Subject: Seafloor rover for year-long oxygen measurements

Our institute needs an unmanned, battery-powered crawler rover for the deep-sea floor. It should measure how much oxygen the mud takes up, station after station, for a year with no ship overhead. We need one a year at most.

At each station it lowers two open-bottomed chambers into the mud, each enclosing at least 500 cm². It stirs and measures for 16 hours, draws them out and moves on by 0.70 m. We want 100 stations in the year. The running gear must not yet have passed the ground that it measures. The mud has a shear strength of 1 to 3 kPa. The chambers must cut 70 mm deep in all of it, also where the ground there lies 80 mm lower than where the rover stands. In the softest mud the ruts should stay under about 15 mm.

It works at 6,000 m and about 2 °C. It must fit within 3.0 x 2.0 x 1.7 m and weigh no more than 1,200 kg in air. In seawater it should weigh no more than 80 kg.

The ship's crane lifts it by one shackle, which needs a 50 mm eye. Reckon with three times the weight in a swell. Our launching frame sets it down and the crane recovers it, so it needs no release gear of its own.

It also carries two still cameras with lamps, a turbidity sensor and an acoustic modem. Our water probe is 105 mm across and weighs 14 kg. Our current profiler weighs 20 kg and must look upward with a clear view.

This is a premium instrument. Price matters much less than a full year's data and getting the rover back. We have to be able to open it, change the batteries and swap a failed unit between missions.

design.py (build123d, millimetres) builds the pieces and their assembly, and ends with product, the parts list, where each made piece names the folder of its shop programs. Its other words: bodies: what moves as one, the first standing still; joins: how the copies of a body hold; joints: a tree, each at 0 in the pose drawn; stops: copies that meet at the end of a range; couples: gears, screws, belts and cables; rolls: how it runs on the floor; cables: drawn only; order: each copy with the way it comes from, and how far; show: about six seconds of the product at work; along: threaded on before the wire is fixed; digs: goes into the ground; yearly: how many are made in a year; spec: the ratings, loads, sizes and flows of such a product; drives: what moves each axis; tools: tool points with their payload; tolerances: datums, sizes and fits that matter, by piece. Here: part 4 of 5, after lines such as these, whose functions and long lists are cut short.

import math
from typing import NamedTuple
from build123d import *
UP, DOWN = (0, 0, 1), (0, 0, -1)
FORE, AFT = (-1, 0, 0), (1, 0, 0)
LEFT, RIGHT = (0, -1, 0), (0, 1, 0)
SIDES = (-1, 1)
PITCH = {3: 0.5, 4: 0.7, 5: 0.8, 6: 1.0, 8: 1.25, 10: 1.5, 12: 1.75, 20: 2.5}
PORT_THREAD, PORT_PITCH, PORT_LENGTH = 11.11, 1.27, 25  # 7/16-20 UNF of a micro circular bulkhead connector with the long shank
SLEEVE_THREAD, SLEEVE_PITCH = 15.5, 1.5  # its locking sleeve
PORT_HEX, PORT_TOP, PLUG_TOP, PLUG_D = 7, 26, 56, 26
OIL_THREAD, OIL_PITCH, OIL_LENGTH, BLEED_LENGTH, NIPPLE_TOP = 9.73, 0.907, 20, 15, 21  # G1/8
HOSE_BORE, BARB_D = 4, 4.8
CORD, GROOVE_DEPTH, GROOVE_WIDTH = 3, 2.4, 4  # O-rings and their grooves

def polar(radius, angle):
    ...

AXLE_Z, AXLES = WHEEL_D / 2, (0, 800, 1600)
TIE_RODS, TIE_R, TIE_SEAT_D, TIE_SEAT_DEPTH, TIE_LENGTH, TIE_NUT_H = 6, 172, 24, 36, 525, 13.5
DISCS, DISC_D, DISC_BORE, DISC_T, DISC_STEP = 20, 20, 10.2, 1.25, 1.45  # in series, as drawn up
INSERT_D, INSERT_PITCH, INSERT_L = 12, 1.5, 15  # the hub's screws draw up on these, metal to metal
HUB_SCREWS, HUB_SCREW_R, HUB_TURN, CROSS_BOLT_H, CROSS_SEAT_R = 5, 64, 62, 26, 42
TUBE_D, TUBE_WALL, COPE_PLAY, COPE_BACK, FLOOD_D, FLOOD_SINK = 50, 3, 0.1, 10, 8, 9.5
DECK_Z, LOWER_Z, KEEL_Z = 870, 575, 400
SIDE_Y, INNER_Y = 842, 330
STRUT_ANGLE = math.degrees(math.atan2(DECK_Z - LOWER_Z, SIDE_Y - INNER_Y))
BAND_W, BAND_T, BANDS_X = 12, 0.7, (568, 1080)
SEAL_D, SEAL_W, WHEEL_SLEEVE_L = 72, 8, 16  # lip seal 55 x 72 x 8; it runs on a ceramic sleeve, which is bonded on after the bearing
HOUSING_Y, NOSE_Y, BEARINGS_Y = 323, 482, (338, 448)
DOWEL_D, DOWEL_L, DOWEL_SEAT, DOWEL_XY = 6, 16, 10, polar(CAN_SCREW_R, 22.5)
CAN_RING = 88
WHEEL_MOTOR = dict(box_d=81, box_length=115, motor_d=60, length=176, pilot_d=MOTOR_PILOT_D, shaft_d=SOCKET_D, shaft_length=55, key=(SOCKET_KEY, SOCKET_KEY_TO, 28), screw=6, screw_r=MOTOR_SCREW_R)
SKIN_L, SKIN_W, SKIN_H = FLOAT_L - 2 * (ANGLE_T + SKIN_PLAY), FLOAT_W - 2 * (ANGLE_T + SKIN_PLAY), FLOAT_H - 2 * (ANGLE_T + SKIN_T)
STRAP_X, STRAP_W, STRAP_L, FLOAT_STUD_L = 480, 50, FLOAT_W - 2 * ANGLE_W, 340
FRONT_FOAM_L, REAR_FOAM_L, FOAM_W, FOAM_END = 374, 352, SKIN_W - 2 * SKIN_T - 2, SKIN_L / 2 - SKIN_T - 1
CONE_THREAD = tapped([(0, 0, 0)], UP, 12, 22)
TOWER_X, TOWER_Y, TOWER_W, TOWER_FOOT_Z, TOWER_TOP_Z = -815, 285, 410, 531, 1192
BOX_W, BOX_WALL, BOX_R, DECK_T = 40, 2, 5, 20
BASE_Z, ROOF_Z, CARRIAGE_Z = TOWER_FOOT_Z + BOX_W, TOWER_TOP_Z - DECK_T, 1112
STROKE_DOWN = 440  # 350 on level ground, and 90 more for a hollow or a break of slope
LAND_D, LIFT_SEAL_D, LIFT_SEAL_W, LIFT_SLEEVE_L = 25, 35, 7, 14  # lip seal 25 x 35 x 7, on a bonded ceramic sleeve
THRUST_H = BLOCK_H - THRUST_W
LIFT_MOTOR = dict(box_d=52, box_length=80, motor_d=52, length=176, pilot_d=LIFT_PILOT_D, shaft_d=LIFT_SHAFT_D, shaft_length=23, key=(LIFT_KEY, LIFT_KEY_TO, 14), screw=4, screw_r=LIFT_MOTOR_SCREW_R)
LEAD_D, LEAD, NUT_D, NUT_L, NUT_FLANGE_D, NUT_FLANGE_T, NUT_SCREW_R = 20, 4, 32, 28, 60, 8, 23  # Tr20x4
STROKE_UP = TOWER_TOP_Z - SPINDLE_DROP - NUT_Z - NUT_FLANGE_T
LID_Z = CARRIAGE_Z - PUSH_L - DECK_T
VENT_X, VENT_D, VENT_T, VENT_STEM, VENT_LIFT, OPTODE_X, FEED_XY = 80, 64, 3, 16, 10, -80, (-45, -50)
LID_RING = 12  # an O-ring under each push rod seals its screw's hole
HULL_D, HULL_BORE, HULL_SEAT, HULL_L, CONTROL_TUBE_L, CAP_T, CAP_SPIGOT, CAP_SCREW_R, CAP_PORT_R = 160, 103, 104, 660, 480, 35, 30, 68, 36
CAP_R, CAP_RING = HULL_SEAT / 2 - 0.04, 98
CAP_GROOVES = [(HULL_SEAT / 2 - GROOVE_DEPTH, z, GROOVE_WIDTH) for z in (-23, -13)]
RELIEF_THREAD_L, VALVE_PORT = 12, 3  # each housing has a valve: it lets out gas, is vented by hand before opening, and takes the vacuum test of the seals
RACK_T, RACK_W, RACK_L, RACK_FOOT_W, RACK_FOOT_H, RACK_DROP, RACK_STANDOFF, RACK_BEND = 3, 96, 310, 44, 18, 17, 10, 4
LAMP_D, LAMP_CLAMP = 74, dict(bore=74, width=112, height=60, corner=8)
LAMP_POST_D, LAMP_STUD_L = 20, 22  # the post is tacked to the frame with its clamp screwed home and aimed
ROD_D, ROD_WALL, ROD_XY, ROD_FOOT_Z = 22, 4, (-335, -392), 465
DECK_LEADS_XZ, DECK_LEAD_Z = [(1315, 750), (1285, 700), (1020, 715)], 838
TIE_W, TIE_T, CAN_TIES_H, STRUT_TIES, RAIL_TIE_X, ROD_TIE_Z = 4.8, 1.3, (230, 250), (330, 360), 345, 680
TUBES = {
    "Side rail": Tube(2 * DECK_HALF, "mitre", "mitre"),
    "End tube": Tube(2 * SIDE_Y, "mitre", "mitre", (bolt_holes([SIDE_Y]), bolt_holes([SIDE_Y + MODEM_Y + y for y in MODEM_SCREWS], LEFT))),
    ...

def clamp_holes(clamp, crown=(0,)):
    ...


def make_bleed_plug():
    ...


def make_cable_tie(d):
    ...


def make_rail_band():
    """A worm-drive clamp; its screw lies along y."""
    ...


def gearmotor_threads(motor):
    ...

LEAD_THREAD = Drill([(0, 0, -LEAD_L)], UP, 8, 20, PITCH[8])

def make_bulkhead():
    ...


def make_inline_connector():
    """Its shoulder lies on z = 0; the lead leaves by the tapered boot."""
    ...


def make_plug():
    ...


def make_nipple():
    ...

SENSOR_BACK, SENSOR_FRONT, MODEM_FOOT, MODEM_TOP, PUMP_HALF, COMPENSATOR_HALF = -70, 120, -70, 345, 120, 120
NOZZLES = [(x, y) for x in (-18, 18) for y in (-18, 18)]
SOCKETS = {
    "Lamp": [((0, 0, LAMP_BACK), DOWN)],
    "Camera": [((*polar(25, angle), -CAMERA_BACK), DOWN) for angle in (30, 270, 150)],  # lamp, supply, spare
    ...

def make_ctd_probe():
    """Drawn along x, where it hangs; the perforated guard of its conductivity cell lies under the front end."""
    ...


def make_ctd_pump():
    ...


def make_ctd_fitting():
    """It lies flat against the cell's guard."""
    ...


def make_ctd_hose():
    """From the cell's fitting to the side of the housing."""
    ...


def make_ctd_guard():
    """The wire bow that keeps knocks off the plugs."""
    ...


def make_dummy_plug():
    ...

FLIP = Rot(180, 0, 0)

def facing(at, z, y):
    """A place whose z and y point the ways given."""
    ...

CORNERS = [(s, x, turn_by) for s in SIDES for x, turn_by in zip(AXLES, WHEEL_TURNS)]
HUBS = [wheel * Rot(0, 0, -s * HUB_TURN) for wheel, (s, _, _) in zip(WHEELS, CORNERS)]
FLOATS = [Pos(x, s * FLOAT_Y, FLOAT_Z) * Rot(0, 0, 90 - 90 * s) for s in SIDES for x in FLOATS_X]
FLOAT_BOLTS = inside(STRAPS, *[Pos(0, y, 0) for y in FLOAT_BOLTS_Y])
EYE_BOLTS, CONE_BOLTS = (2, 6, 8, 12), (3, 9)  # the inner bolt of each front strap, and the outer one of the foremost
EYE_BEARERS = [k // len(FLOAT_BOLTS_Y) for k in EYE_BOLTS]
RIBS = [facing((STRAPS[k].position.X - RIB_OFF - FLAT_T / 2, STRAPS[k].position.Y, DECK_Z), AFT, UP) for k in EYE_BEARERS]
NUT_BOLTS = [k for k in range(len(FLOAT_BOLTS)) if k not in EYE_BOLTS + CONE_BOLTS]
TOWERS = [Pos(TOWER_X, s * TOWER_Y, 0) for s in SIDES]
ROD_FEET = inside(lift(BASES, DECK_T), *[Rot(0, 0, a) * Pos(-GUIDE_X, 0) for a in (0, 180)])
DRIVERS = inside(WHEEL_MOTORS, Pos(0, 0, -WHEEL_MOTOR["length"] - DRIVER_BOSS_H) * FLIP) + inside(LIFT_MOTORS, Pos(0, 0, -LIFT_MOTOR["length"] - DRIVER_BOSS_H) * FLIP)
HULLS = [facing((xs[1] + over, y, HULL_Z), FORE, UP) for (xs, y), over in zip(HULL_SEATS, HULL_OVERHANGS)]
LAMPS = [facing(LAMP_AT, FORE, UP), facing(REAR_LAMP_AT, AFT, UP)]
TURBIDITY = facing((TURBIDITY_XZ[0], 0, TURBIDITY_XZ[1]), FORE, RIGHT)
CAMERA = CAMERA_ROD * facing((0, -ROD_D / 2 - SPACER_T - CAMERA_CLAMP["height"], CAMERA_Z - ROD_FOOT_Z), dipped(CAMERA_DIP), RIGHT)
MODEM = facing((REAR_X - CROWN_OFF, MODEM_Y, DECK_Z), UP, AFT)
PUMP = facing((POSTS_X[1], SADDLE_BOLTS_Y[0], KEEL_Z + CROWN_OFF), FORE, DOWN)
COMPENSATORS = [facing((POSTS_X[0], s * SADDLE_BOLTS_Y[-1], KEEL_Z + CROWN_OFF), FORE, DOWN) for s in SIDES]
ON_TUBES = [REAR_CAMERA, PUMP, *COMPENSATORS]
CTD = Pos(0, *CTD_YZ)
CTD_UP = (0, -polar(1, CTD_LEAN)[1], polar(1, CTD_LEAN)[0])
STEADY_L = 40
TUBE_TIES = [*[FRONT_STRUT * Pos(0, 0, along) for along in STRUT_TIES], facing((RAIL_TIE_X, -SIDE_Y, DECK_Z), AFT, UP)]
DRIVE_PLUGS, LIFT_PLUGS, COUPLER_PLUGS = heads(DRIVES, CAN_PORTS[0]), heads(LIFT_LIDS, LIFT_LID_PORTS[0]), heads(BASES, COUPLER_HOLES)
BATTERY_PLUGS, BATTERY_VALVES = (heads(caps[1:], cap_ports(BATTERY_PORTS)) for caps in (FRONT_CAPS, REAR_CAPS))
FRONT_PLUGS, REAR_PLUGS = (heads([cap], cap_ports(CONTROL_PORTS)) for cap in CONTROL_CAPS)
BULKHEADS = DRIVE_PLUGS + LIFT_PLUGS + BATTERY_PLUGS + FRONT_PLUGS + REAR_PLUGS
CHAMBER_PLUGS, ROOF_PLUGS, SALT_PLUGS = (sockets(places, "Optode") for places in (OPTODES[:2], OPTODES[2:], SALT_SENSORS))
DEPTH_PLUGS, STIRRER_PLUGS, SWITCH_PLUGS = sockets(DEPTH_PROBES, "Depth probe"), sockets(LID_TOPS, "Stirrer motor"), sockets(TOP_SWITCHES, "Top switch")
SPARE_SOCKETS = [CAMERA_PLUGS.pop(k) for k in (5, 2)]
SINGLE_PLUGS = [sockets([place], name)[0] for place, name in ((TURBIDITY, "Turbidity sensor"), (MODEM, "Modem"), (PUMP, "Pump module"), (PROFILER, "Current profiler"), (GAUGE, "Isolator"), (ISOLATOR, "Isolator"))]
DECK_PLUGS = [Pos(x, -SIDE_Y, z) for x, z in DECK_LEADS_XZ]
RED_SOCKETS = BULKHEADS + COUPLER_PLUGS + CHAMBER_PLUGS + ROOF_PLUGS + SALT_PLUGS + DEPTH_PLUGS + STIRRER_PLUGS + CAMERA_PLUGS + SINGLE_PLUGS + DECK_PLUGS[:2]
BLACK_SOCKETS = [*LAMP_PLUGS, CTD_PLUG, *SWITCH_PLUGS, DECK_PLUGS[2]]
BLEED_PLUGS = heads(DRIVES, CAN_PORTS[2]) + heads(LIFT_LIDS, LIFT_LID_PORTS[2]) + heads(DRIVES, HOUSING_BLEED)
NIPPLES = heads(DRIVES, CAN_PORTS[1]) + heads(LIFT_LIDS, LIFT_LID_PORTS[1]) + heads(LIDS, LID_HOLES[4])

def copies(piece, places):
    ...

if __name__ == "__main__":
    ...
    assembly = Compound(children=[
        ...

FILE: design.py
        CTD * make_ctd_probe(),  # CTD probe-1
        CTD * make_ctd_pump(),  # CTD pump-1
        CTD * make_ctd_guard(),  # CTD guard-1
        CTD * make_ctd_fitting(),  # CTD fitting-1
        CTD * make_ctd_hose(),  # CTD hose-1
        *copies(make_bulkhead(), BULKHEADS),  # Bulkhead connector
        *copies(make_inline_connector(), COUPLER_PLUGS),  # Inline connector
        *copies(make_plug(), RED_SOCKETS),  # Cable plug
        *copies(make_plug(), BLACK_SOCKETS),  # Black plug
        *copies(make_plug(), SPARE_SOCKETS),  # Blanking plug
        *copies(make_dummy_plug(), DECK_PLUGS),  # Dummy plug
        *copies(make_nipple(), NIPPLES),  # Hose nipple
        *copies(make_bleed_plug(), BLEED_PLUGS),  # Bleed plug
        *copies(make_cable_tie(TUBE_D), TUBE_TIES),  # Tube tie
        *copies(make_rail_band(), [facing((x + BAND_W / 2, -SIDE_Y, DECK_Z), FORE, UP) for x in BANDS_X]),  # Rail band
        Pos(*ROD_XY, ROD_TIE_Z) * make_cable_tie(ROD_D),  # Rod tie-1
    ])


# ======== The product
def made(name, material, finish, **more):
    return {name: {"folder": name.lower().replace(" ", "_"), "material": material, "finish": finish, **more}}


def bought(name, what, material, finish, grams=None, threads=(), **more):
    return {name: {"bought": what, "material": material, "finish": finish, **({"grams": grams} if grams else {}), **({"threads": list(threads)} if threads else {}), **more}}


def thread(male, d, pitch, start, end):
    return {"male": male, "d": d, "pitch": pitch, "from": list(start), "to": list(end)}


def threads_of(*sets):
    return [thread(False, h.d, h.pitch, spot, Vector(spot) + Vector(h.along) * h.depth) for h in sets for spot in h.spots]


def socket_threads(name):
    return [thread(True, SLEEVE_THREAD, SLEEVE_PITCH, Vector(at) + Vector(way) * PORT_HEX, Vector(at) + Vector(way) * PORT_TOP) for at, way in SOCKETS[name]]


TITANIUM, GRADE_5, ACETAL, STAINLESS = "titanium grade 2", "titanium grade 5", "acetal (POM)", "stainless steel 316"
BRIGHT, WHITE, OFF_WHITE, YELLOW, BLACK = "stainless steel", "#f0f0ea plastic", "#e2e4da plastic", "#e8dc14 plastic", "black plastic"
MADE = [
    (TITANIUM, "titanium", [*TUBES, "Axle plate", "Lifting yoke", "Lifting stay", "Profiler bar", "Front lug", "Rear lug", "Bearer", "Bearer rib", "Hanger", "Probe rod", "Camera rod", "Isolator pad", "Lamp post", "Tower post", "Panel post", "Plate sleeve", "Lug sleeve", "Tower rail", "Strap", "Guide cone", "Eye nut"]),
    (TITANIUM, "dark grey titanium", ["Long angle", "Short angle", "Cutting ring"]),
    (TITANIUM, BRIGHT, ["Bearing housing", "Wheel shaft", "Motor flange", "Hub", "Hub washer", "Guide rod", "Push rod", "Stop disc", "Lift spindle", "Lift block", "Lift flange", "Lift can", "Lift can lid",
                        "Vent poppet", "Stirrer rod", "Pressure tube", "Control pressure tube", "Control cap", "Battery cap"]),
    ("PP", OFF_WHITE, ["Back plate", "Wheel plate", "Staggered plate", "Left face plate", "Right face plate"]),
    ("PP", YELLOW, ["Deck skin", "Side skin", "Inner skin", "End skin"]),
    (ACETAL, WHITE, ["Base plate", "Roof plate", "Carriage", "Lift collar", "Sensor block", "Cable panel", "Camera spacer", "Stirrer hub", "Saddle", "Saddle cap", "Lamp clamp", "Camera clamp", "Modem clamp", "Bracket", "Probe block", "Probe cap", "Rod cap"]),
    (ACETAL, BLACK, ["Motor can", "Hub spacer", "Rod foot", "Rod guide"]),
    ("acrylic", "clear", ["Chamber", "Chamber lid"]),
    ("rubber EPDM", "black rubber", ["Float pad"]),
    ("foam", "black rubber", ["Pack pad"]),
    ("aluminium 5052-H32", "aluminium", ["Board rack"]),
    ("FR4", "green", ["Driver board", "Control board"]),
]
STANDARD = {
    "Wheel motor screw": "ISO4762 M6x25", "Can screw": "ISO4762 M6x35", "Drive screw": "ISO4762 M10x25", "Driver screw": "ISO4762 M3x8", "Tie rod": f"ROD M10x{TIE_LENGTH}",
    "Hub screw": "ISO4762 M8x35", "Cross bolt": "ISO4762 M10x80", "Float stud": f"ROD M12x{FLOAT_STUD_L}", "Float nut": "ISO7040 M12", "Plate bolt": "ISO4017 M8x60",
    "Tower bolt": "ISO4017 M10x65", "Tower nut": "ISO7040 M10", "Nut screw": "ISO4762 M6x25", "Stop screw": "ISO4762 M8x20", "Bush screw": "ISO4762 M8x20",
    "Block screw": "ISO4762 M6x30", "Lift motor screw": "ISO4762 M4x20", "Lift flange screw": "ISO4762 M4x20", "Collar screw": "ISO4762 M5x20", "Sensor block screw": "ISO4762 M6x25",
    "Carriage screw": "ISO4762 M8x35", "Lid screw": "ISO4762 M8x40", "Vent nut": "ISO7040 M12", "Stirrer set screw": "ISO4026 M4x8", "Rod set screw": "ISO4026 M4x8", "Cap screw": "ISO4762 M6x45",
    "Rack screw": "ISO4762 M5x10", "Standoff": "STANDOFF M3x10", "Board screw": "ISO4762 M3x8", "Saddle bolt": "ISO4762 M10x200", "Profiler bolt": "ISO4762 M10x160", "Saddle nut": "ISO7040 M10",
    "Clamp screw": "ISO4762 M6x40", "Panel bolt": "ISO4017 M10x60", "Panel nut": "ISO7040 M10", "Isolator screw": "ISO4762 M6x16", "Camera pivot screw": "ISO4762 M10x55", "Crown screw": "ISO4762 M10x70", "Sensor pivot screw": "ISO4762 M10x35",
    "Bracket bolt": "ISO4017 M8x30", "Bracket nut": "ISO7040 M8", "Probe screw": "ISO4762 M8x90", "Rod cap screw": "ISO4762 M8x60",
    "Base bolt": "ISO4017 M8x75", "Base nut": "ISO7040 M8", "Roof shim": "ISO7089 M8", "Lug shim": "ISO7089 M10", "Steady screw": f"ISO4017 M6x{STEADY_L}",
    "Flange screw": "ISO4762 M6x16", "Flange dowel": f"ISO2338 {DOWEL_D}x{DOWEL_L}", "Rod foot screw": "ISO4762 M6x35", "Rod guide screw": "ISO4762 M6x45",
    **dict.fromkeys(("Can washer", "Block washer", "Sensor block washer", "Rod block washer"), "ISO7089 M6"),
}
OUT_OF_THE_SEA = ("Wheel motor screw", "Driver screw", "Lift motor screw", "Lift flange screw", "Rack screw", "Standoff", "Board screw")  # in oil, or in a dry housing
WHEEL_GEARMOTOR = "brushless planetary gear motor 81 mm, 24 V 30 W, 1000 to 1, 1.5 rpm, 60 N m, with Hall sensor encoder and key"
LIFT_GEARMOTOR = "brushless planetary gear motor 52 mm, 24 V 30 W, 43 to 1, 75 rpm, 2.5 N m, with Hall sensor encoder and key"
STIRRER = "oil-filled brushless deep-sea stirrer gear motor, 24 V 2 W, 6 rpm, 0.5 N m, with built-in driver and Hall sensors"
LEAD_SCREW = f"lead screw Tr20x4, titanium, end machined, with flanged polymer nut {NUT_L} long, cut with 0.3 to 0.4 of backlash"
WHEEL_BEARING = "deep groove ball bearing 6011, 55 x 90 x 18, stainless"
LED_LAMP, CTD_UNIT, PROFILER_UNIT = "deep-sea LED lamp 24 V 30 W, 6000 m", "pumped CTD probe with logger, 24 V 3 W, 6000 m", "acoustic Doppler current profiler 24 V 5 W, 6000 m"
PLUG, PLUG_THREAD = "micro circular wet-mate cable plug with locking sleeve, 10 A a contact", [thread(False, SLEEVE_THREAD, SLEEVE_PITCH, (0, 0, PORT_HEX + 2), (0, 0, PORT_TOP))]
FOAM_DENSITY = 0.52  # g per cm3, for 6000 m

pieces = {}

for entry in [
    *[made(name, material, finish) for material, finish, names in MADE for name in names],
    *[bought(name, what, STAINLESS if name in OUT_OF_THE_SEA else GRADE_5, BRIGHT) for name, what in STANDARD.items()],
    *[bought(name, f"ORING {bore}x{CORD}", "rubber NBR", "black rubber") for name, bore in (("Flange O-ring", 84), ("Can O-ring", CAN_RING), ("Lift O-ring", 63), ("Cap O-ring", CAP_RING), ("Lid O-ring", LID_RING))],
    bought("Tie nut", "nylon-insert flange lock nut M10, DIN 6926, titanium", GRADE_5, BRIGHT, 8.5, [thread(False, 10, 1.5, (0, 0, 0), (0, 0, TIE_NUT_H))]),
    bought("Disc spring stack", f"{DISCS} disc springs 20 x 10.2 x 1.25, 1150 N, in series, 35 free, titanium", GRADE_5, BRIGHT, 26),
    bought("Tie washer", "large washer ISO 7093 M10, titanium", TITANIUM, BRIGHT, 7),
    bought("Pivot washer", "penny washer M10, 40 x 1.5, titanium", TITANIUM, BRIGHT, 8),
    bought("Hub insert", "threaded insert for plastics M8 x 15, outside M12 x 1.5, titanium", GRADE_5, BRIGHT, 4,
           [thread(male, d, pitch, (0, 0, 0), (0, 0, -INSERT_L)) for male, d, pitch in ((True, INSERT_D, INSERT_PITCH), (False, 8, PITCH[8]))]),
    bought("Bleed plug", "screw plug G1/8 x 15 with a sealing ring under its collar, titanium", TITANIUM, BRIGHT, 6.5, [thread(True, OIL_THREAD, OIL_PITCH, (0, 0, 0), (0, 0, -BLEED_LENGTH))]),
    *[bought(name, "large washer ISO 7093 M8, titanium", TITANIUM, BRIGHT, 3.6) for name in ("Carriage washer", "Bush washer", "Lid washer", "Base washer")],
    bought("Spindle pin", "solid grooved pin ISO 8740 5 x 24, titanium", TITANIUM, BRIGHT, 2.1),
    bought("Circlip", "shaft circlip DIN 471 20 x 1.2, groove 19 x 1.3", "stainless spring steel 301", BRIGHT, 1.3),
    bought("Wheel seal", "rotary shaft seal 55 x 72 x 8, type AS, nbr", "rubber NBR", "black rubber", 25),
    bought("Lift seal", "rotary shaft seal 25 x 35 x 7, type AS, nbr", "rubber NBR", "black rubber", 7),
    bought("Wheel seal sleeve", f"ceramic shaft sleeve 50 x 55 x {WHEEL_SLEEVE_L}, ground", "zirconia ceramic", WHITE, 39),
    bought("Lift seal sleeve", f"ceramic shaft sleeve 20 x 25 x {LIFT_SLEEVE_L}, ground", "zirconia ceramic", WHITE, 15),
    bought("Wheel bearing inner ring", WHEEL_BEARING, "stainless steel 420", BRIGHT, 140),
    bought("Wheel bearing outer ring", WHEEL_BEARING, "stainless steel 420", BRIGHT, 250),
    {"Lift bearing inner ring": {"bought": "BEARING 6004"}, "Lift bearing outer ring": {"bought": "BEARING 6004"}},
    bought("Magnet", "potted switching magnet M12 x 20, hexagon head", ACETAL, BLACK, 9, [thread(True, 12, 1.75, (0, 0, 0), (0, 0, -DECK_T))]),
    bought("Guide bush", "flanged plain bush 20 x 23 x 21.5, flange 30, plastic, with the wide clearance for use under water", ACETAL, "dark grey plastic", 4),
    bought("Wheel gearmotor", WHEEL_GEARMOTOR, "steel", "blackened steel", 4100, threads_of(*gearmotor_threads(WHEEL_MOTOR))),
    bought("Wheel gearmotor output", WHEEL_GEARMOTOR, "steel", "steel", 280),
    bought("Lift gearmotor", LIFT_GEARMOTOR, "steel", "blackened steel", 1600, threads_of(*gearmotor_threads(LIFT_MOTOR))),
    bought("Lift gearmotor output", LIFT_GEARMOTOR, "steel", "steel", 40),
    bought("Lead screw", LEAD_SCREW, GRADE_5, BRIGHT, 570, threads_of(LEAD_THREAD)),
    bought("Lead nut", LEAD_SCREW, ACETAL, "dark grey plastic", 42),
    bought("Stirrer motor", STIRRER, ACETAL, BLACK, 380, [thread(True, 20, 1.5, (0, 0, 0), (0, 0, -20)), *socket_threads("Stirrer motor")]),
    bought("Stirrer shaft", STIRRER, TITANIUM, BRIGHT, 20),
    bought("Top switch", "potted magnetic limit switch M12, 6000 m", ACETAL, BLACK, 20, [thread(True, 12, 1.75, (0, 0, 0), (0, 0, -32)), *socket_threads("Top switch")]),
    bought("Depth probe", "sediment resistivity probe 24 V 0.2 W, 6000 m", TITANIUM, BRIGHT, 110, [thread(True, 12, 1.75, (0, 0, 0), (0, 0, -DECK_T)), *socket_threads("Depth probe")]),
    *[bought(name, what, ACETAL, "#d8401c plastic", grams, [thread(True, 20, 1.5, (0, 0, 0), (0, 0, -14)), *socket_threads("Isolator")])
      for name, what, grams in (("Isolator", "deep-sea isolation switch with paddle, 30 V 20 A, 6000 m", 160), ("Pressure sensor", "pressure sensor 24 V 0.2 W with guard cap, 6000 m", 130))],
    *[bought(name, f"{what} 24 V 0.5 W, 6000 m", TITANIUM, BRIGHT, 150, [thread(True, 20, 1.5, (0, 0, 0), (0, 0, -16)), *socket_threads("Optode")])
      for name, what in (("Optode", "oxygen optode"), ("Conductivity sensor", "conductivity sensor"))],
    bought("Inlet valve", "silicone umbrella check valve 64 mm, long stem, opens at 3 mbar", "silicone", "#d8d8d0 plastic", 7),
    bought("Vent seal", "V-ring 50, soft silicone, 30 Shore A", "silicone", "#d8d8d0 plastic", 3.5),
    bought("Rail band", f"worm-drive clamp 40 to 60, {BAND_W} wide, titanium", TITANIUM, BRIGHT, 20, flexible=True),
    bought("Relief valve", "pressure relief valve with vacuum port and hand vent, 7/16-20 UNF, opens at 1 bar, 6000 m, with O-ring", TITANIUM, BRIGHT, 25, [thread(True, PORT_THREAD, PORT_PITCH, (0, 0, 0), (0, 0, -RELIEF_THREAD_L))]),
    bought("Water bag", "infusion bag 0.5 l, filled with distilled water", "PVC", "clear", 520),
    *[bought(name, f"cable tie 4.8 x {length}, black", "PA6", BLACK, grams) for name, length, grams in (("Bag tie", 300, 2), ("Can tie", 300, 2), ("Tube tie", 200, 1.4), ("Rod tie", 200, 0.8))],
    *[bought(name, f"syntactic foam buoyancy block {length} long, 6000 m", "syntactic foam", "#e8dc14 paint", round(FOAM_DENSITY * length * FOAM_W * SKIN_H / 1000))
      for name, length in (("Front foam block", FRONT_FOAM_L), ("Rear foam block", REAR_FOAM_L))],
    bought("Battery pack", "battery pack, 63 lithium thionyl chloride D cells, 25.2 V 117 Ah, with 15 A fuse, diodes, protection and thermistor", "PVC", "#2a55a8 plastic", 7200),
    bought("Lamp", LED_LAMP, TITANIUM, BRIGHT, 1250),
    bought("Lamp end cap", LED_LAMP, ACETAL, BLACK, 50, socket_threads("Lamp")),
    bought("Lamp head", LED_LAMP, ACETAL, BLACK, 300),
    bought("Lamp diffuser", LED_LAMP, ACETAL, WHITE, 200),
    bought("Camera", "deep-sea still camera 24 V 6 W, 6000 m", TITANIUM, BRIGHT, 2200, socket_threads("Camera")),
    bought("Turbidity sensor", "turbidity sensor 24 V 1 W, 6000 m", TITANIUM, BLACK, 1400, socket_threads("Turbidity sensor")),
    bought("Modem", "acoustic modem and transponder with its own reserve cells and a wake output, 24 V 20 W, 6000 m", TITANIUM, BLACK, 5000, socket_threads("Modem")),
    bought("Pump module", "oil-filled dosing pump module, two channels, 24 V 8 W, 6000 m", TITANIUM, BRIGHT, 2600, socket_threads("Pump module")),
    bought("Compensator", "spring-loaded oil compensator 0.7 l, 0.35 bar", ACETAL, BLACK, 1700),
    bought("Current profiler", PROFILER_UNIT, "aluminium 7075-T6", "#e8dc14 paint", 15000, socket_threads("Current profiler")),
    bought("Profiler head", PROFILER_UNIT, "aluminium 7075-T6", BLACK, 5000),
    bought("CTD probe", CTD_UNIT, TITANIUM, BRIGHT, 13500, socket_threads("CTD probe")),
    bought("CTD pump", CTD_UNIT, ACETAL, BLACK, 450),
    bought("CTD guard", CTD_UNIT, TITANIUM, BRIGHT, 50),
    bought("CTD fitting", CTD_UNIT, ACETAL, WHITE, 25),
    bought("CTD hose", CTD_UNIT, "silicone", "#d8401c plastic", 8),
    bought("Bulkhead connector", "micro circular wet-mate bulkhead connector, 7/16-20 UNF x 25, with O-ring, 10 A a contact", TITANIUM, BRIGHT, 35,
           [thread(True, PORT_THREAD, PORT_PITCH, (0, 0, 0), (0, 0, -PORT_LENGTH)), thread(True, SLEEVE_THREAD, SLEEVE_PITCH, (0, 0, PORT_HEX), (0, 0, PORT_TOP))]),
    bought("Inline connector", "micro circular wet-mate in-line connector, moulded onto its lead, with locking sleeve, 10 A a contact, 6000 m", "rubber CR", "black rubber", 22,
           [thread(True, SLEEVE_THREAD, SLEEVE_PITCH, (0, 0, PORT_HEX), (0, 0, PORT_TOP))]),
    bought("Cable plug", PLUG, ACETAL, "#d8401c plastic", 30, PLUG_THREAD),
    bought("Black plug", PLUG, ACETAL, BLACK, 30, PLUG_THREAD),
    bought("Blanking plug", "micro circular blanking plug with locking sleeve", ACETAL, "#d8401c plastic", 30, PLUG_THREAD),
    bought("Dummy plug", "micro circular dummy plug", "rubber CR", "black rubber", 20, [thread(True, SLEEVE_THREAD, SLEEVE_PITCH, (0, 0, PORT_HEX), (0, 0, PORT_TOP))]),
    bought("Hose nipple", "hose nipple G1/8 x 20 for hose of 4 mm bore, with sealing ring, titanium", TITANIUM, BRIGHT, 9, [thread(True, OIL_THREAD, OIL_PITCH, (0, 0, 0), (0, 0, -OIL_LENGTH))]),
]:
    pieces.update(entry)
pieces["Lamp post"]["threads"] = [thread(True, 10, 1.5, (0, 0, 0), (0, 0, -LAMP_STUD_L))]
pieces["Guide cone"]["threads"] = threads_of(CONE_THREAD)
pieces["Eye nut"]["threads"] = threads_of(CONE_THREAD)
pieces["Lamp clamp"]["threads"] = threads_of(*clamp_holes(LAMP_CLAMP)[1:])


def n(name, *numbers):
    return [f"{name}-{k}" for k in numbers]


def of(k, *names):
    """The copies that belong to unit k: a name stands for one copy a unit, (name, count) for several, (name, count, skip) for those after the first skip."""
    found = []
    for name in names:
        name, count, skip = (*name, 0)[:3] if isinstance(name, tuple) else (name, 1, 0)
        found += n(name, *range(skip + k * count + 1, skip + (k + 1) * count + 1))
    return found


def at_places(name, all_places, *places):
    """The copies of a piece that stand at these places."""
    return n(name, *[all_places.index(place) + 1 for place in places])


def way(place, local=UP):
    return [round(v, 4) for v in (place * Pos(local)).position - place.position]


def back(direction):
    return [-v for v in direction]


def put(names, source=None, travel=None, **more):
    return {"put": names, **({"from": list(source), "travel": travel} if source else {}), **more}


def group(name, steps, source=None, travel=None):
    """Built aside, then put in."""
    return [{"group": name, "steps": steps}, put(["@" + name], source, travel)]


def pairs(kind, firsts, seconds):
    return [[a, b, kind] for a in firsts for b in seconds]


bodies, joins, joints, couples, stops, drives, tyres = {"frame": []}, [], [], [], [], [], []

# ---- The frame: TIG welds under argon
for k, s in enumerate(SIDES):
    rail, side, posts, inner = of(k, "Lower rail"), of(k, "Side rail"), of(k, ("Chassis post", 6)), n("Inner rail", k + 1, k + 3)
    joins += pairs("weld", rail, posts + of(k, ("Axle plate", 3), "Lifting stay", ("Strut", 3)))
    joins += [[post, f"Bottom tube-{i + 1}", "weld"] for i, post in enumerate(posts)] + [[post, f"Axle plate-{3 * k + i // 2 + 1}", "weld"] for i, post in enumerate(posts)]
    joins += pairs("weld", side, of(k, ("Strut", 3), ("Bearer", 4)) + ["Middle tube-1", *n("End tube", 1, 2)])
    joins += pairs("weld", inner[:1], ["Middle tube-1", "End tube-1", "Profiler bar-1", *of(k, "Lifting stay"), *n("Bearer", *((1, 2), (5, 6))[k])])
    joins += pairs("weld", inner[1:], ["Middle tube-1", "End tube-2", *of(k, "Lifting stay"), *n("Bearer", *((3, 4), (7, 8))[k])])
    joins += pairs("weld", of(k, "Guard side"), ["End tube-1", "Guard front-1"]) + pairs("weld", of(k, "Guard post"), ["Guard sill-1", "Guard front-1"])
joins += pairs("weld", ["Keel-1"], ["Guard sill-1", "Bottom tube-1"]) + pairs("weld", ["Guard front-1"], of(0, ("Front lug", 4))) + pairs("weld", ["End tube-1"], of(0, ("Rear lug", 4)))
joins += pairs("weld", n("Hanger", 1, 2), ["Side rail-1", "Probe rod-1"]) + pairs("weld", ["Bearer-2"], ["Camera rod-1", "Lamp post-1"]) + [["Bearer-8", "Lamp post-2", "weld"]]
joins += pairs("weld", ["Middle tube-1"], ["Lifting yoke-1", *n("Lifting stay", 1, 2)]) + [["Isolator pad-1", "Lower rail-1", "weld"], ["Isolator pad-2", "End tube-2", "weld"]]
for k, bearer in enumerate(EYE_BEARERS):
    joins += pairs("weld", of(k, "Bearer rib"), [*of(bearer, "Bearer"), *of(k // 2, "Side rail"), *n("Inner rail", 1 + k // 2 + 2 * (k % 2))])
frame_steps = [
    put(["Lower rail-1"]), put(of(0, ("Chassis post", 6)), DOWN, 250), put(of(0, ("Axle plate", 3)), LEFT, 100), put(of(0, ("Bottom tube", 6)), RIGHT, 100),
    put(of(1, ("Chassis post", 6)), RIGHT, 100), put(["Lower rail-2"], UP, 100), put(of(1, ("Axle plate", 3)), RIGHT, 100), put(["Isolator pad-1"], UP, 50),
    put(n("Lifting stay", 1, 2), UP, 100), put(n("Inner rail", 3, 4), UP, 100), put(["Middle tube-1"], FORE, 100), put(n("Inner rail", 1, 2), FORE, 100), put(["Profiler bar-1"], FORE, 500),
    *[put(of(k, ("Strut", 3)), (0, s * polar(1, STRUT_ANGLE)[0], polar(1, STRUT_ANGLE)[1]), 600) for k, s in enumerate(SIDES)],
    *[put(of(k, "Side rail"), (0, s * polar(1, STRUT_ANGLE / 2)[0], polar(1, STRUT_ANGLE / 2)[1]), 150) for k, s in enumerate(SIDES)],
    put(["End tube-1"], FORE, 100), put(["End tube-2"], AFT, 100), put(["Lifting yoke-1", "Isolator pad-2"], UP, 100), put(of(0, ("Bearer rib", len(RIBS))), UP, 300), put(of(0, ("Bearer", 8)), UP, 300),
    put(["Camera rod-1", *n("Lamp post", 1, 2)], DOWN, 550), put(n("Hanger", 1, 2), back(CTD_UP), 600), put(["Probe rod-1"], FORE, 1700),
    put(of(0, ("Rear lug", 4)), FORE, 100), put(["Keel-1"], FORE, 1000), put(["Guard sill-1"], FORE, 100),
    put(["Guard post-1"], LEFT, 400), put(["Guard post-2"], RIGHT, 400), put(n("Guard side", 1, 2), FORE, 700),
    *group("guard front", [put(["Guard front-1"]), put(of(0, ("Front lug", 4)), AFT, 50)], UP, 400),
]
order = list(frame_steps)

# ---- Wheel drives and wheels
wheel_steps = []
for k, (s, x, _) in enumerate(CORNERS):
    name = f"{('left', 'right')[s > 0]} {('front', 'middle', 'rear')[k % 3]} wheel"
    out, inward = (0, s, 0), (0, -s, 0)
    inner_rings, outer_rings = of(k, ("Wheel bearing inner ring", 2)), of(k, ("Wheel bearing outer ring", 2))
    face = n("Left face plate", k + 1) if s < 0 else n("Right face plate", k - 2)
    stack = [*of(k, ("Back plate", 2), ("Staggered plate", 2), "Wheel plate"), *face]
    outer_nuts, inner_nuts = of(k, ("Tie nut", TIE_RODS)), of(k, ("Tie nut", TIE_RODS, TIE_RODS * len(CORNERS)))
    bodies[name] = [*stack, *inner_rings, *outer_nuts, *inner_nuts,
                    *of(k, "Wheel shaft", "Wheel gearmotor output", ("Tie rod", TIE_RODS), "Hub washer", "Hub spacer", "Hub", ("Hub screw", HUB_SCREWS), "Cross bolt",
                        "Wheel seal sleeve", ("Tie washer", TIE_RODS), ("Disc spring stack", TIE_RODS), ("Hub insert", HUB_SCREWS))]
    joints.append({"name": name, "type": "hinge", "on": "frame", "moves": name, "at": [x, s * BEARINGS_Y[1], AXLE_Z], "axis": LEFT})
    drives.append({"joint": name, "by": of(k, "Wheel gearmotor", "Wheel gearmotor output"), "rated": 60, "peak": 120, "speed": 9, "brake": False})
    tyres.append([name, *stack])
    joins += pairs("press", of(k, "Wheel shaft"), inner_rings) + [[*of(k, "Bearing housing", "Wheel seal"), "press"], [*of(k, "Motor flange", "Flange O-ring"), "press"]]  # an O-ring is only stretched onto its groove
    joins += [[*of(k, "Wheel shaft", "Wheel seal sleeve"), "glue"], [*of(k, "Bearing housing", "Flange dowel"), "press"]]
    order += group(f"{name} drive", [
        put(of(k, "Bearing housing")), put(of(k, "Flange dowel"), inward, 20), put(of(k, "Wheel seal"), inward, 170),
        *group(f"{name} shaft", [put(of(k, "Wheel shaft")), put([inner_rings[0], outer_rings[0]], inward, 40), put([inner_rings[1], outer_rings[1]], out, 520),
                                 put(of(k, "Wheel seal sleeve"), out, 500)], inward, 650),
        put(of(k, ("Bleed plug", 1, len(CORNERS) + len(TOWERS))), UP, 20),
        *group(f"{name} motor", [put(of(k, "Wheel gearmotor", "Wheel gearmotor output")), put(of(k, "Motor flange"), out, 70), put(of(k, ("Wheel motor screw", 4)), out, 70),
                                 put(of(k, "Flange O-ring"), out, 50)], inward, 70),
        put(of(k, ("Flange screw", 4)), inward, 220), put(of(k, "Driver board"), inward, 20), put(of(k, ("Driver screw", 3)), inward, 20),
        *group(f"{name} can", [put(of(k, "Motor can")), put(of(k, "Can O-ring"), out, 10), put(of(k, "Bulkhead connector", "Hose nipple", "Bleed plug"), inward, 30)], inward, 220),
        put(of(k, ("Can washer", 4)), inward, 230), put(of(k, ("Can screw", 4)), inward, 270)], out, 900)
    order.append(put(of(k, ("Drive screw", 4)), out, 650))
    wheel_steps += group(name, [
        put(stack[:1]), *[put([layer], out, 20) for layer in stack[1:]], put(of(k, ("Tie rod", TIE_RODS)), out, 560), put(outer_nuts, out, 50),
        *[put(of(k, (part, TIE_RODS)), inward, 50) for part in ("Tie washer", "Disc spring stack")], put(inner_nuts, inward, 30), put(of(k, ("Hub insert", HUB_SCREWS)), out, 20),
        *[put(of(k, part), out, 20) for part in ("Hub washer", "Hub spacer", "Hub")], put(of(k, ("Hub screw", HUB_SCREWS)), out, 90)], out, 580)
    wheel_steps.append(put(of(k, "Cross bolt"), way(HUBS[k], AFT), 100))

# ---- Pressure housings
order.append(put(of(0, ("Saddle", 6)), UP, 800))
for k in range(len(HULLS)):
    caps = n("Control cap", 1, 2) if k == 0 else n("Battery cap", k, k + 2)
    front, rear = (FRONT_PLUGS, REAR_PLUGS) if k == 0 else ([BATTERY_PLUGS[k - 1]], [])
    ports = [at_places("Bulkhead connector", BULKHEADS, *places) for places in (front, rear)]
    ports[k > 0] += of(k, "Relief valve")
    steps = [put(n("Pressure tube", k) if k else ["Control pressure tube-1"])]
    for end, source in ((1, AFT), (0, FORE)):  # the rear cap first: the controller's leads reach through the tube, and are plugged in at its front mouth
        rings = of(k + 3 * end, ("Cap O-ring", len(CAP_GROOVES)))
        joins += pairs("press", [caps[end]], rings)  # only stretched onto their grooves
        fitting = [put([caps[end]]), *[put([ring], back(source), 30) for ring in reversed(rings)], put(ports[end], source, 30)]
        if k:
            joins.append([caps[end], *n("Pack pad", k + 2 * end), "glue"])
            fitting.append(put(n("Pack pad", k + 2 * end), back(source), 20))
        elif end == 0:
            fitting += [*group("rack", [put(["Board rack-1"]), put(of(0, ("Standoff", 6)), DOWN, 20)], AFT, 20), put(n("Rack screw", 1, 2), AFT, RACK_L + 30),
                        put(["Control board-1"], UP, 80), put(of(0, ("Board screw", 6)), UP, 80)]
        steps += [put(n("Battery pack", k), FORE, HULL_L)] * (k > 0 and end == 0)
        steps += [*group(f"cap {k + 1}.{end + 1}", fitting, source, RACK_L + 50), put(of(k + 3 * end, ("Cap screw", 4)), source, 50)]
    order += group(f"housing {k + 1}", steps, UP, 800)
order += [put(of(0, ("Saddle cap", 6)), UP, 700), put(of(0, ("Saddle bolt", 12)), UP, 700), put(of(0, ("Saddle nut", 12)), DOWN, 250)]
joins += pairs("press", ["Board rack-1"], of(0, ("Standoff", 6)))


# ---- Instruments
def clamped(clamp, k, instrument_parts, place, screws):
    """Steps that close two clamp halves round an instrument."""
    halves, crown = of(k, (clamp, 2)), way(place, RIGHT)
    joins.extend(pairs("clamp", instrument_parts[:1], halves))
    return [put(instrument_parts, back(crown), 120), put(halves[1:], back(crown), 120), put(screws[:1], crown, 90), put(screws[1:], back(crown), 90)]


order += [put(["Saddle-7"], UP, 400), put(["Current profiler-1", "Profiler head-1"], path=[[-90, 0, 0], [0, 0, 600]]), put(["Saddle cap-7"], FORE, 120),
          put(n("Profiler bolt", 1, 2), path=[[-220, 0, 0], [0, 0, -100], [-950, 0, 0]]), put(n("Saddle nut", 13, 14), AFT, 30)]
for k, (parts, place) in enumerate(zip(("Camera-2", "Pump module-1", "Compensator-1", "Compensator-2"), ON_TUBES), 1):
    steps = [put(of(k, ("Camera clamp", 2))[:1]), *clamped("Camera clamp", k, [parts], place, of(k, ("Clamp screw", 2, 6)))]
    order += [*group(parts[:-2].lower() + f" {k}", steps, (AFT, UP, FORE, FORE)[k - 1], 300), put(n("Crown screw", k), way(place, RIGHT), 90)]
order += [*group("modem", [put(["Modem clamp-1"]), *clamped("Modem clamp", 0, ["Modem-1"], MODEM, n("Clamp screw", 17, 18))], UP, 300), put(n("Crown screw", 5, 6), way(MODEM, RIGHT), 90)]
order += [put(n("Sensor block", 3, 4), UP, 50), put(of(1, ("Sensor block washer", 4)), UP, 50), put(of(0, ("Isolator screw", 4)), UP, 50), put(["Pressure sensor-1", "Isolator-1"], UP, 50)]
order += [{"group": "turbidity bracket", "steps": [
    put(["Lamp clamp-5"]), *clamped("Lamp clamp", 2, ["Turbidity sensor-1"], TURBIDITY, n("Clamp screw", 5, 6)), put(["Bracket-1"], LEFT, 20), put(["Bracket-2"], RIGHT, 20),
    put(["Pivot washer-1"], RIGHT, 10), put(["Pivot washer-2"], LEFT, 10), put(["Sensor pivot screw-1", "Steady screw-2"], RIGHT, 50), put(["Sensor pivot screw-2", "Steady screw-1"], LEFT, 50)]},
    put(["@turbidity bracket"], path=[[-270, 0, 0], [0, 0, 1000]])]
for k, s in enumerate(SIDES):
    order += [put(of(k, ("Bracket bolt", 2)), (0, s, 0), 50), put(of(k, ("Bracket nut", 2)), (0, -s, 0), 30)]

# ---- Chamber towers
for k, s in enumerate(SIDES):
    side = ("left", "right")[k]
    slide, screw, stirrer, vent = f"{side} chamber lift", f"{side} lead screw", f"{side} stirrer", f"{side} vent"
    axis = [TOWER_X, s * TOWER_Y]
    bodies[screw] = of(k, "Lift spindle", "Lead screw", "Spindle pin", "Stop disc", "Stop screw", "Lift bearing inner ring", "Circlip", "Lift gearmotor output", "Lift seal sleeve")
    bodies[slide] = of(k, "Carriage", ("Guide bush", 2), "Magnet", "Lead nut", ("Nut screw", 4), ("Push rod", 2), ("Carriage screw", 2), ("Lid screw", 2),
                       ("Carriage washer", 2), ("Lid washer", 2), ("Bush washer", 2), ("Bush screw", 2), "Inlet valve", "Conductivity sensor", "Depth probe", "Chamber lid", "Chamber",
                       ("Lid O-ring", 2), "Cutting ring", "Stirrer motor", "Optode", ("Hose nipple", 1, len(DRIVERS)))
    bodies[slide] += at_places("Cable plug", RED_SOCKETS, *[plugs[k] for plugs in (CHAMBER_PLUGS, SALT_PLUGS, DEPTH_PLUGS, STIRRER_PLUGS)])
    bodies[stirrer] = of(k, "Stirrer shaft", "Stirrer hub", ("Stirrer rod", 2), "Stirrer set screw", ("Rod set screw", 2))
    bodies[vent] = of(k, "Vent poppet", "Vent seal", "Vent nut")
    joints += [{"name": slide, "type": "slide", "on": "frame", "moves": slide, "at": [*axis, CARRIAGE_Z], "axis": UP, "range": [-STROKE_DOWN, STROKE_UP]},
               {"name": screw, "type": "hinge", "on": "frame", "moves": screw, "at": [*axis, TOWER_TOP_Z + THRUST_H], "axis": UP},
               {"name": stirrer, "type": "hinge", "on": slide, "moves": stirrer, "at": [*axis, LID_Z + DECK_T], "axis": UP},
               {"name": vent, "type": "slide", "on": slide, "moves": vent, "at": [TOWER_X + VENT_X, axis[1], LID_Z], "axis": UP, "range": [0, VENT_LIFT], "holds_by": "load"}]
    couples.append({"follows": screw, "drive": slide, "ratio": -360 / LEAD, "between": of(k, "Lead screw", "Lead nut"), "unit": True})
    stops += [{"joint": slide, "at": -STROKE_DOWN, "between": of(k, "Lead nut", "Stop disc")}, {"joint": slide, "at": STROKE_UP, "between": of(k, "Lead nut", "Lift spindle")},
              {"joint": vent, "at": 0, "between": of(k, "Vent poppet", "Chamber lid")}, {"joint": vent, "at": VENT_LIFT, "between": of(k, "Vent nut", "Chamber lid")}]
    drives += [{"joint": slide, "by": of(k, "Lift gearmotor", "Lift gearmotor output"), "rated": 1000, "peak": 1500, "speed": 5, "brake": False},
               {"joint": stirrer, "by": of(k, "Stirrer motor", "Stirrer shaft"), "rated": 0.5, "peak": 0.8, "speed": 36, "brake": False}]
    outer, inner, rails = of(k, ("Tower post", 2)), of(k, ("Panel post", 2)), of(k, ("Tower rail", 4))
    left, right = (outer, inner) if s < 0 else (inner, outer)
    plate_sleeves, lug_sleeves = of(k, ("Plate sleeve", 2), ("Plate sleeve", 2, 4)), of(k, ("Lug sleeve", 2), ("Lug sleeve", 4, 4))
    joins += [[post, sleeve, "weld"] for post, sleeve in zip(outer + inner + outer + [post for post in inner for _ in range(2)], plate_sleeves + lug_sleeves)]
    joins += [joint for rail, ends in zip(rails, (left, right, (left[1], right[1]), (left[0], right[0]))) for joint in pairs("weld", [rail], ends)]
    joins += [[*of(k, a, b), kind] for a, b, kind in (
        ("Lift can", "Lift can lid", "weld"), ("Lift spindle", "Spindle pin", "press"), ("Lead screw", "Spindle pin", "press"), ("Lift spindle", "Lift bearing inner ring", "press"), ("Lift block", "Lift seal", "press"),
        ("Lift block", "Lift O-ring", "press"),  # only stretched onto its groove
        ("Vent poppet", "Vent seal", "press"), ("Lift spindle", "Circlip", "snap"), ("Chamber lid", "Inlet valve", "snap"), ("Chamber lid", "Chamber", "glue"), ("Chamber", "Cutting ring", "glue"), ("Lift spindle", "Lift seal sleeve", "glue"))]
    joins += pairs("press", of(k, "Base plate"), of(k, ("Inline connector", 2)))
    joins += pairs("tie", of(k, "Bag tie"), of(k, ("Water bag", 2))) + pairs("tie", of(k, ("Can tie", 2)), of(k, "Lift can"))
    bolts, bags, rods, collar_screws = of(k, ("Plate bolt", 4)), of(k, ("Water bag", 2)), of(k, ("Stirrer rod", 2)), of(k, ("Collar screw", 2))
    order += group(f"{side} tower", [
        put(left[:1]), put(rails[:1], AFT, 50), put(left[1:], AFT, 50), put(rails[3:], RIGHT, 50), put(rails[2:3], RIGHT, 50), put(right[:1], RIGHT, 50), put(rails[1:2], RIGHT, 60), put(right[1:], RIGHT, 60),
        put(plate_sleeves, FORE, 50), put(lug_sleeves, LEFT, 50), put(of(k, "Base plate"), UP, 650), put(of(k, ("Base washer", 4)), UP, 20), put(of(k, ("Base bolt", 4)), UP, 90),
        put(of(k, ("Base nut", 4)), DOWN, 30), put(of(k, ("Inline connector", 2)), UP, 60), put(of(k, ("Rod foot", 2), ("Rod guide", 2)), UP, 20),
        put(of(k, ("Rod block washer", 2), ("Rod block washer", 2, len(ROD_FEET))), UP, 10), put(of(k, ("Rod foot screw", 2), ("Rod guide screw", 2)), UP, 50), put(of(k, ("Guide rod", 2)), UP, 650),
        put(of(k, "Cable panel"), (0, -s, 0), 20), put(of(k, ("Panel bolt", 2)), (0, -s, 0), 80), put(of(k, ("Panel nut", 2)), (0, s, 0), 30),
        *group(f"{side} carriage", [
            put(of(k, "Carriage")), put(of(k, ("Guide bush", 2)), UP, 30), put(of(k, "Magnet"), DOWN, 30), put(of(k, ("Bush washer", 2)), UP, 10), put(of(k, ("Bush screw", 2)), UP, 30),
            put(of(k, "Lead screw", "Lead nut"), UP, 500), put(of(k, ("Nut screw", 4)), UP, 90),
            put(of(k, "Stop disc"), DOWN, 10), put(of(k, "Stop screw"), DOWN, 30), put(of(k, "Lift spindle"), UP, 40), put(of(k, "Spindle pin"), AFT, 220),
            put(of(k, "Lift seal sleeve"), UP, 40), put(of(k, ("Push rod", 2)), DOWN, 420), put(of(k, ("Carriage washer", 2)), UP, 160), put(of(k, ("Carriage screw", 2)), UP, 160)], UP, 680),
        *group(f"{side} roof", [
            put(of(k, "Roof plate")), put(of(k, "Lift block"), UP, 20), put(of(k, ("Block washer", 4)), DOWN, 10), put(of(k, ("Block screw", 4)), DOWN, 40), put(of(k, "Lift seal", "Lift O-ring"), UP, 40),
            put(of(k, "Sensor block", "Top switch"), UP, 90), put(of(k, ("Sensor block washer", 2)), UP, 90), put(of(k, ("Sensor block screw", 2)), UP, 90), put(of(k, ("Optode", 1, 2)), UP, 90)], UP, 110),
        put(of(k, ("Roof shim", 4)), UP, 30), put(bolts[:2], FORE, 80), put(bolts[2:], AFT, 80),
        put(of(k, "Lift bearing inner ring", "Lift bearing outer ring"), UP, 80), put(of(k, "Circlip"), UP, 60),
        *group(f"{side} lift motor", [put(of(k, "Lift gearmotor", "Lift gearmotor output")), put(of(k, "Lift flange"), DOWN, 40), put(of(k, ("Lift motor screw", 4)), DOWN, 50)], UP, 80),
        put(of(k, ("Lift flange screw", 4)), UP, 220), put(of(k, ("Driver board", 1, 6)), UP, 20), put(of(k, ("Driver screw", 3, 18)), UP, 20),
        *group(f"{side} lift can", [put(of(k, "Lift can")), put(of(k, "Lift can lid"), UP, 20), put(of(k, ("Bulkhead connector", 1, 6), ("Hose nipple", 1, 6), ("Bleed plug", 1, 6)), UP, 30)], UP, 270),
        put(of(k, "Lift collar"), UP, 380), put(collar_screws[:1], AFT, 200), put(collar_screws[1:], FORE, 200),
        put(bags[:1], UP, 380), put(bags[1:], UP, 380), put(of(k, "Bag tie", ("Can tie", 2)), in_place="tied"),
        *group(f"{side} chamber", [
            put(of(k, "Chamber lid")), put(of(k, "Stirrer motor", "Stirrer shaft"), UP, 90), put(of(k, "Optode", "Conductivity sensor", "Depth probe", ("Hose nipple", 1, len(DRIVERS))), UP, 200),
            *group(f"{side} poppet", [put(of(k, "Vent poppet")), put(of(k, "Vent seal"), DOWN, 60)], UP, 60), put(of(k, "Vent nut", "Inlet valve"), DOWN, 50), put(of(k, ("Lid O-ring", 2)), UP, 10),
            *group(f"{side} paddle", [put(of(k, "Stirrer hub")), put(rods[:1], AFT, 120), put(rods[1:], RIGHT, 220),
                                      put(n("Rod set screw", 2 * k + 1), RIGHT, 20), put(n("Rod set screw", 2 * k + 2), AFT, 20)], DOWN, 30), put(of(k, "Stirrer set screw"), AFT, 160),
            put(of(k, "Chamber"), DOWN, 200), put(of(k, "Cutting ring"), DOWN, 30)], DOWN, 130),
        put(of(k, ("Lid washer", 2)), DOWN, 300), put(of(k, ("Lid screw", 2)), DOWN, 300)], UP, 1050)
    order.append(put(of(k, ("Lug shim", 4)), DOWN, 40))
    for i, (x, y) in enumerate((x, y) for x in SIDES for y in SIDES):
        order += [put(n("Tower bolt", 4 * k + i + 1), path=[[0, -70 * y, 0], [50 * x, 0, 0], [0, 0, 800]]), put(n("Tower nut", 4 * k + i + 1), path=[[0, 20 * y, 0], [0, 0, 800]])]

# ---- Floats: the angles are TIG welded, the skins hot-gas welded; the top skin is a lid, which the top frame clamps
for k, place in enumerate(FLOATS):
    longs, shorts, decks, ends = (of(k, (name, count)) for name, count in (("Long angle", 4), ("Short angle", 4), ("Deck skin", 2), ("End skin", 2)))
    sides = of(k, "Side skin", "Inner skin")
    joins += pairs("weld", longs[:2], shorts[:2]) + pairs("weld", longs[2:], shorts[2:] + of(k, ("Strap", 2))) + pairs("weld", sides, ends) + pairs("weld", decks[:1], sides + ends)
    near, far = way(place, LEFT), way(place, RIGHT)
    order += [put(of(k, ("Float pad", 2)), UP, 400)]
    order += group(f"float {k + 1}", [
        put(longs[:1]), put(shorts[:2], far, 100), put(longs[1:2], far, 100),
        *group(f"float box {k + 1}", [put(decks[:1]), put(sides, UP, 20), put(ends, UP, 300), put(of(k // 2, (("Front foam block", "Rear foam block")[k % 2], 2)), UP, 300)], UP, 60),
        put(decks[1:], UP, 20),
        *group(f"float cap {k + 1}", [put(longs[2:3]), put(shorts[2:], near, 100), put(longs[3:], near, 100), put(of(k, ("Strap", 2)), UP, 20)], UP, 60)], UP, 700)
    order += [put(of(k, ("Float stud", 4)), UP, 350), put(of(k, ("Float nut", 4)), DOWN, 120)]
order.append(put(of(0, ("Float nut", len(NUT_BOLTS), len(FLOAT_BOLTS)), ("Eye nut", len(EYE_BOLTS)), ("Guide cone", len(CONE_BOLTS))), UP, 60))

# ---- Outboard instruments, wheels and plugs
for k, place in enumerate(LAMPS):
    parts = of(k, "Lamp", "Lamp end cap", "Lamp head", "Lamp diffuser")
    order += group(f"lamp {k + 1}", [put(of(k, ("Lamp clamp", 2))[:1]), *clamped("Lamp clamp", k, parts, place, of(k, ("Clamp screw", 2)))], DOWN, 60)
order += [*group("camera", [put(["Camera clamp-1"]), *clamped("Camera clamp", 0, ["Camera-1"], CAMERA, n("Clamp screw", 7, 8)), put(["Camera spacer-1"], way(CAMERA, RIGHT), 20)], way(CAMERA, LEFT), 200),
          put(["Camera pivot screw-1"], way(CAMERA, RIGHT), 60),
          put(n("Rod cap", 1, 2), path=[[round(14 * v, 1) for v in CTD_UP], [0, -round(250 * CTD_UP[2]), round(250 * CTD_UP[1])]]), put(n("Probe block", 1, 2), back(CTD_UP), 200), put(of(0, ("Rod cap screw", 4)), back(CTD_UP), 120),
          put(["CTD probe-1", "CTD pump-1", "CTD guard-1", "CTD fitting-1", "CTD hose-1"], back(CTD_UP), 120), put(n("Probe cap", 1, 2), back(CTD_UP), 100), put(of(0, ("Probe screw", 4)), back(CTD_UP), 110)]
joins += pairs("clamp", ["Probe rod-1"], n("Rod cap", 1, 2) + n("Probe block", 1, 2)) + pairs("clamp", ["CTD probe-1"], n("Probe cap", 1, 2))
for name, places in (("Cable plug", RED_SOCKETS), ("Black plug", BLACK_SOCKETS), ("Blanking plug", SPARE_SOCKETS)):
    for k, place in enumerate(places, 1):
        path = [[30, 0, 0], [0, 0, 120], [0, 2 * place.position.Y, 0]] if place in STIRRER_PLUGS else [[-60, 0, 0], [0, 0, 800]] if place in FRONT_PLUGS else None
        order.append(put(n(name, k), path=path) if path else put(n(name, k), way(place), 150 if place in REAR_PLUGS else 30))
order += [put(n("Dummy plug", 1, 2, 3), DOWN, 30), put([*n("Tube tie", 1, 2, 3), "Rod tie-1"], in_place="tied"), put(n("Rail band", 1, 2), in_place="opened")]
joins += pairs("clamp", n("Rail band", 1, 2), ["Side rail-1"])
joins += pairs("tie", n("Tube tie", 1, 2), ["Strut-1"]) + [["Tube tie-3", "Side rail-1", "tie"], ["Rod tie-1", "Camera rod-1", "tie"]]
order += wheel_steps
DECK_LEADS = [f"deck lead {k + 1}" for k in range(len(DECK_PLUGS))]
for k, (name, place) in enumerate(zip(DECK_LEADS, DECK_PLUGS)):  # they dangle from the side rail
    plug = ("Cable plug", RED_SOCKETS) if place in RED_SOCKETS else ("Black plug", BLACK_SOCKETS)
    bodies[name] = at_places(*plug, place) + of(k, "Dummy plug")
    joints.append({"name": name, "type": "hinge", "on": "frame", "moves": name, "at": [place.position.X, -SIDE_Y, DECK_LEAD_Z], "axis": AFT, "slack": True})


# ---- Cables and hoses
def cable(d, finish, *way, bend=0):
    """Runs from corner to corner and rounds each; a body's name holds for the corners after it."""
    corners, body = [], "frame"
    for item in way:
        if isinstance(item, str):
            body = item
        else:
            corners.append((body, Vector(item)))
    legs = [b - a for (_, a), (_, b) in zip(corners, corners[1:])]
    turns = [math.radians(a.get_angle(b)) for a, b in zip(legs, legs[1:])]
    wants = [0, *[(bend or 6 * d) * math.tan(angle / 2) for angle in turns], 0]
    room = [min(1, (leg.length - 2) / max(a + b, 1)) for leg, a, b in zip(legs, wants, wants[1:])]
    through = [(*corners[0], legs[0])]
    for k, angle in enumerate(turns):
        (body, at), before, after = corners[k + 1], legs[k].normalized(), legs[k + 1].normalized()
        cut = wants[k + 1] * min(room[k], room[k + 1])
        if angle > 0.02:
            crown = at + (after - before).normalized() * cut * math.tan(angle / 4)
            through += [(body, at - before * cut, before), *[(body, crown, before + after)] * (angle > 0.9), (body, at + after * cut, after)]
    through.append((*corners[-1], legs[-1]))
    return {"d": d, "finish": finish, "through": [[body, [round(v, 1) for v in at], [round(v, 3) for v in heading.normalized()]] for body, at, heading in through]}


def leave(place, z=PLUG_TOP, lead=36):
    """The two corners by which a cable leaves a plug, nipple or terminal."""
    return [(place * Pos(0, 0, z + k * lead)).position for k in (0, 1)]


def enter(*where):
    return leave(*where)[::-1]


def lane(corners, k, side=-1):
    """Strand k of a bundle that is drawn for the left side."""
    return [(x + 5 * k, -side * (y + 7 * k), z + 6 * k) for x, y, z in corners]


def local(place, *corners):
    return [(place * Pos(corner)).position for corner in corners]


def slack_coil(place, radius, start, end, angle, sweep):
    """The corners of a coil about a place's z, from one height to another."""
    steps = abs(sweep) // 45
    return local(place, *[(*polar(radius, angle + sweep * k / steps), start + (end - start) * k / steps) for k in range(steps + 1)])

CABLE, WIRES, OIL_HOSE, WATER_HOSE = (8, "black rubber"), (2.5, "red plastic"), (HOSE_BORE + 3, "black rubber"), (HOSE_BORE + 2, WHITE)
THIN_CABLE = (5, "black rubber")
TURBIDITY_PLUG, MODEM_PLUG, PUMP_PLUG, PROFILER_PLUG, GAUGE_PLUG, ISOLATOR_PLUG = SINGLE_PLUGS
SENSOR_PORT, RIGHT_PORT, FRONT_DRIVE_PORT, SERVICE_PORT, LEFT_PORT = FRONT_PLUGS
REAR_PORT, LEFT_PACK_PORT, MIDDLE_DRIVE_PORT, REAR_DRIVE_PORT, ISOLATOR_PORT, RIGHT_PACK_PORT = REAR_PLUGS
OIL_NOZZLES = [[compensator * FLIP * Pos(x * s, y, COMPENSATOR_HALF) for x, y in NOZZLES] for s, compensator in zip(SIDES, COMPENSATORS)]
PUMP_NOZZLES = [PUMP * Pos(x, y, PUMP_HALF) for x, y in NOZZLES]
UPPER_WAY = [(-596, -235, 1212), (-548, -235, 1010), (-512, -270, 850), (-450, -300, 765), (-332, -290, 660), (-270, -215, 600)]
LOWER_WAY = [(-690, -385, 660), (-595, -424, 625), (-545, -420, 545), (-463, -415, 585), (-385, -365, 630), (-290, -250, 585)]
KEEL_LANE_Z, LOOP_Z, LOOP_END_Z = 345, CARRIAGE_Z - 16, CARRIAGE_Z - 52

# Supply: two packs of 25.2 V, 117 Ah, each with its own 15 A fuse and diodes, feed the control board: 5.9 kWh. A year's sleep at 0.1 W takes 0.9 kWh, and 100 stations 3.9.
#   A station of 16 h takes 39 Wh: stirrers, 10 s on and 10 s off, 32; the lids' sensors, 10 s in 5 min, 2; CTD, profiler and turbidity, 15 min, 2; drives, cameras and pump, 3.
#   Motor rail, 25.2 V, 15 A: all of its current runs through the isolator, which so cuts wheels, lifts and stirrers. Behind it each pair of wheels, each lift and each stirrer
#   has its own MOSFET and fuse; a reset by the watchdog opens them all.
#   Instruments, 25.2 V, 5 A: a MOSFET each for the lids' sensors, the water sensors, the cameras with their lamps, and the pump, and a fuse for each port's lead.
#   The modem is always on, behind a fuse of its own, and wakes the controller; with flat packs it answers the ship from its reserve cells.
#   Logic: 3.3 V, 0.3 A at most, from a step-down converter on the control board; 5 V, 0.05 A from a regulator on each driver board.
# Six wheel motors, 0.8 A, 1.6 A at peak, two lift motors, 1.3 A, 1.9 A at peak, and their Hall encoders: in each can a driver board with three half bridges on one shunt,
#   which it reads, and at which it chops the current to a limit that it sets, the motor's peak at most; its cable carries the motor rail and RS-485.
# Data: RS-485 in eight segments, each with a transceiver of its own on the control board: one for each pair of wheels, each lift, each tower's sensors, and the other instruments.
#   The controller listens to one segment at a time, so a flooded plug or a chafed lead silences only its own.
# The chambers move one at a time. The limit then lies 280 N over the current of free travel going in, and 320 N coming out; 330 N lift the nose, and 380 N the tail.
#   That takes the edge 80 into mud of up to 3.7 kPa, and 57 into mud of 5 kPa; a dose from the water bags then gives the chamber's volume.
#   The depth probe in the lid ends the stroke, and so does the tilt sensor on the control board, at half a degree.
# Lift, stirrer, two optodes, conductivity sensor and depth probe: each tower's port. Turbidity sensor, pressure sensor, profiler and CTD: the sensor port.
# Pump module, front camera and the two top switches: the service port. Rear camera, modem and the three deck leads: the rear port. Each camera fires its lamp.
# No axis has a brake: the lead screws lock themselves, and the wheels' gearing holds the 70 kg in water; on deck the wheels are chocked.
# Each compensator keeps the oil of its side's four drives 0.35 bar over the sea. A drive is filled through its nipple until no more air leaves at its bleed plugs.
cables = []
for k, (s, x, _) in enumerate(CORNERS):
    port, reach = ((FRONT_DRIVE_PORT, 70), (MIDDLE_DRIVE_PORT, 150), (REAR_DRIVE_PORT, 170))[k % 3]
    drop, rise, oil = leave(port, PLUG_TOP, reach + 5 * s), enter(DRIVE_PLUGS[k]), enter(NIPPLES[k], NIPPLE_TOP, 30)
    if k % 3 == 2:
        along = [(drop[1].X, drop[1].Y, KEEL_LANE_Z), (drop[1].X + 150, 8 * s, KEEL_LANE_Z), (rise[0].X, rise[0].Y, KEEL_LANE_Z)]
    else:
        along = [(drop[1].X, drop[1].Y, KEEL_LANE_Z + 45), (rise[0].X, rise[0].Y, KEEL_LANE_Z + 45)]
    cables.append(cable(*CABLE, *drop, *along, *rise))
    z = KEEL_LANE_Z + 8 * (k % 3 - 1)
    along = [(-12, s * 240, z + 20), (60, s * 50, z), (oil[0].X, oil[0].Y, z)] if k % 3 else [(-12, s * 240, z + 25), (oil[0].X, oil[0].Y, z + 25)]
    cables.append(cable(*OIL_HOSE, *leave(OIL_NOZZLES[s > 0][(0, 2, 1)[k % 3]], NIPPLE_TOP, 32), *along, *oil))
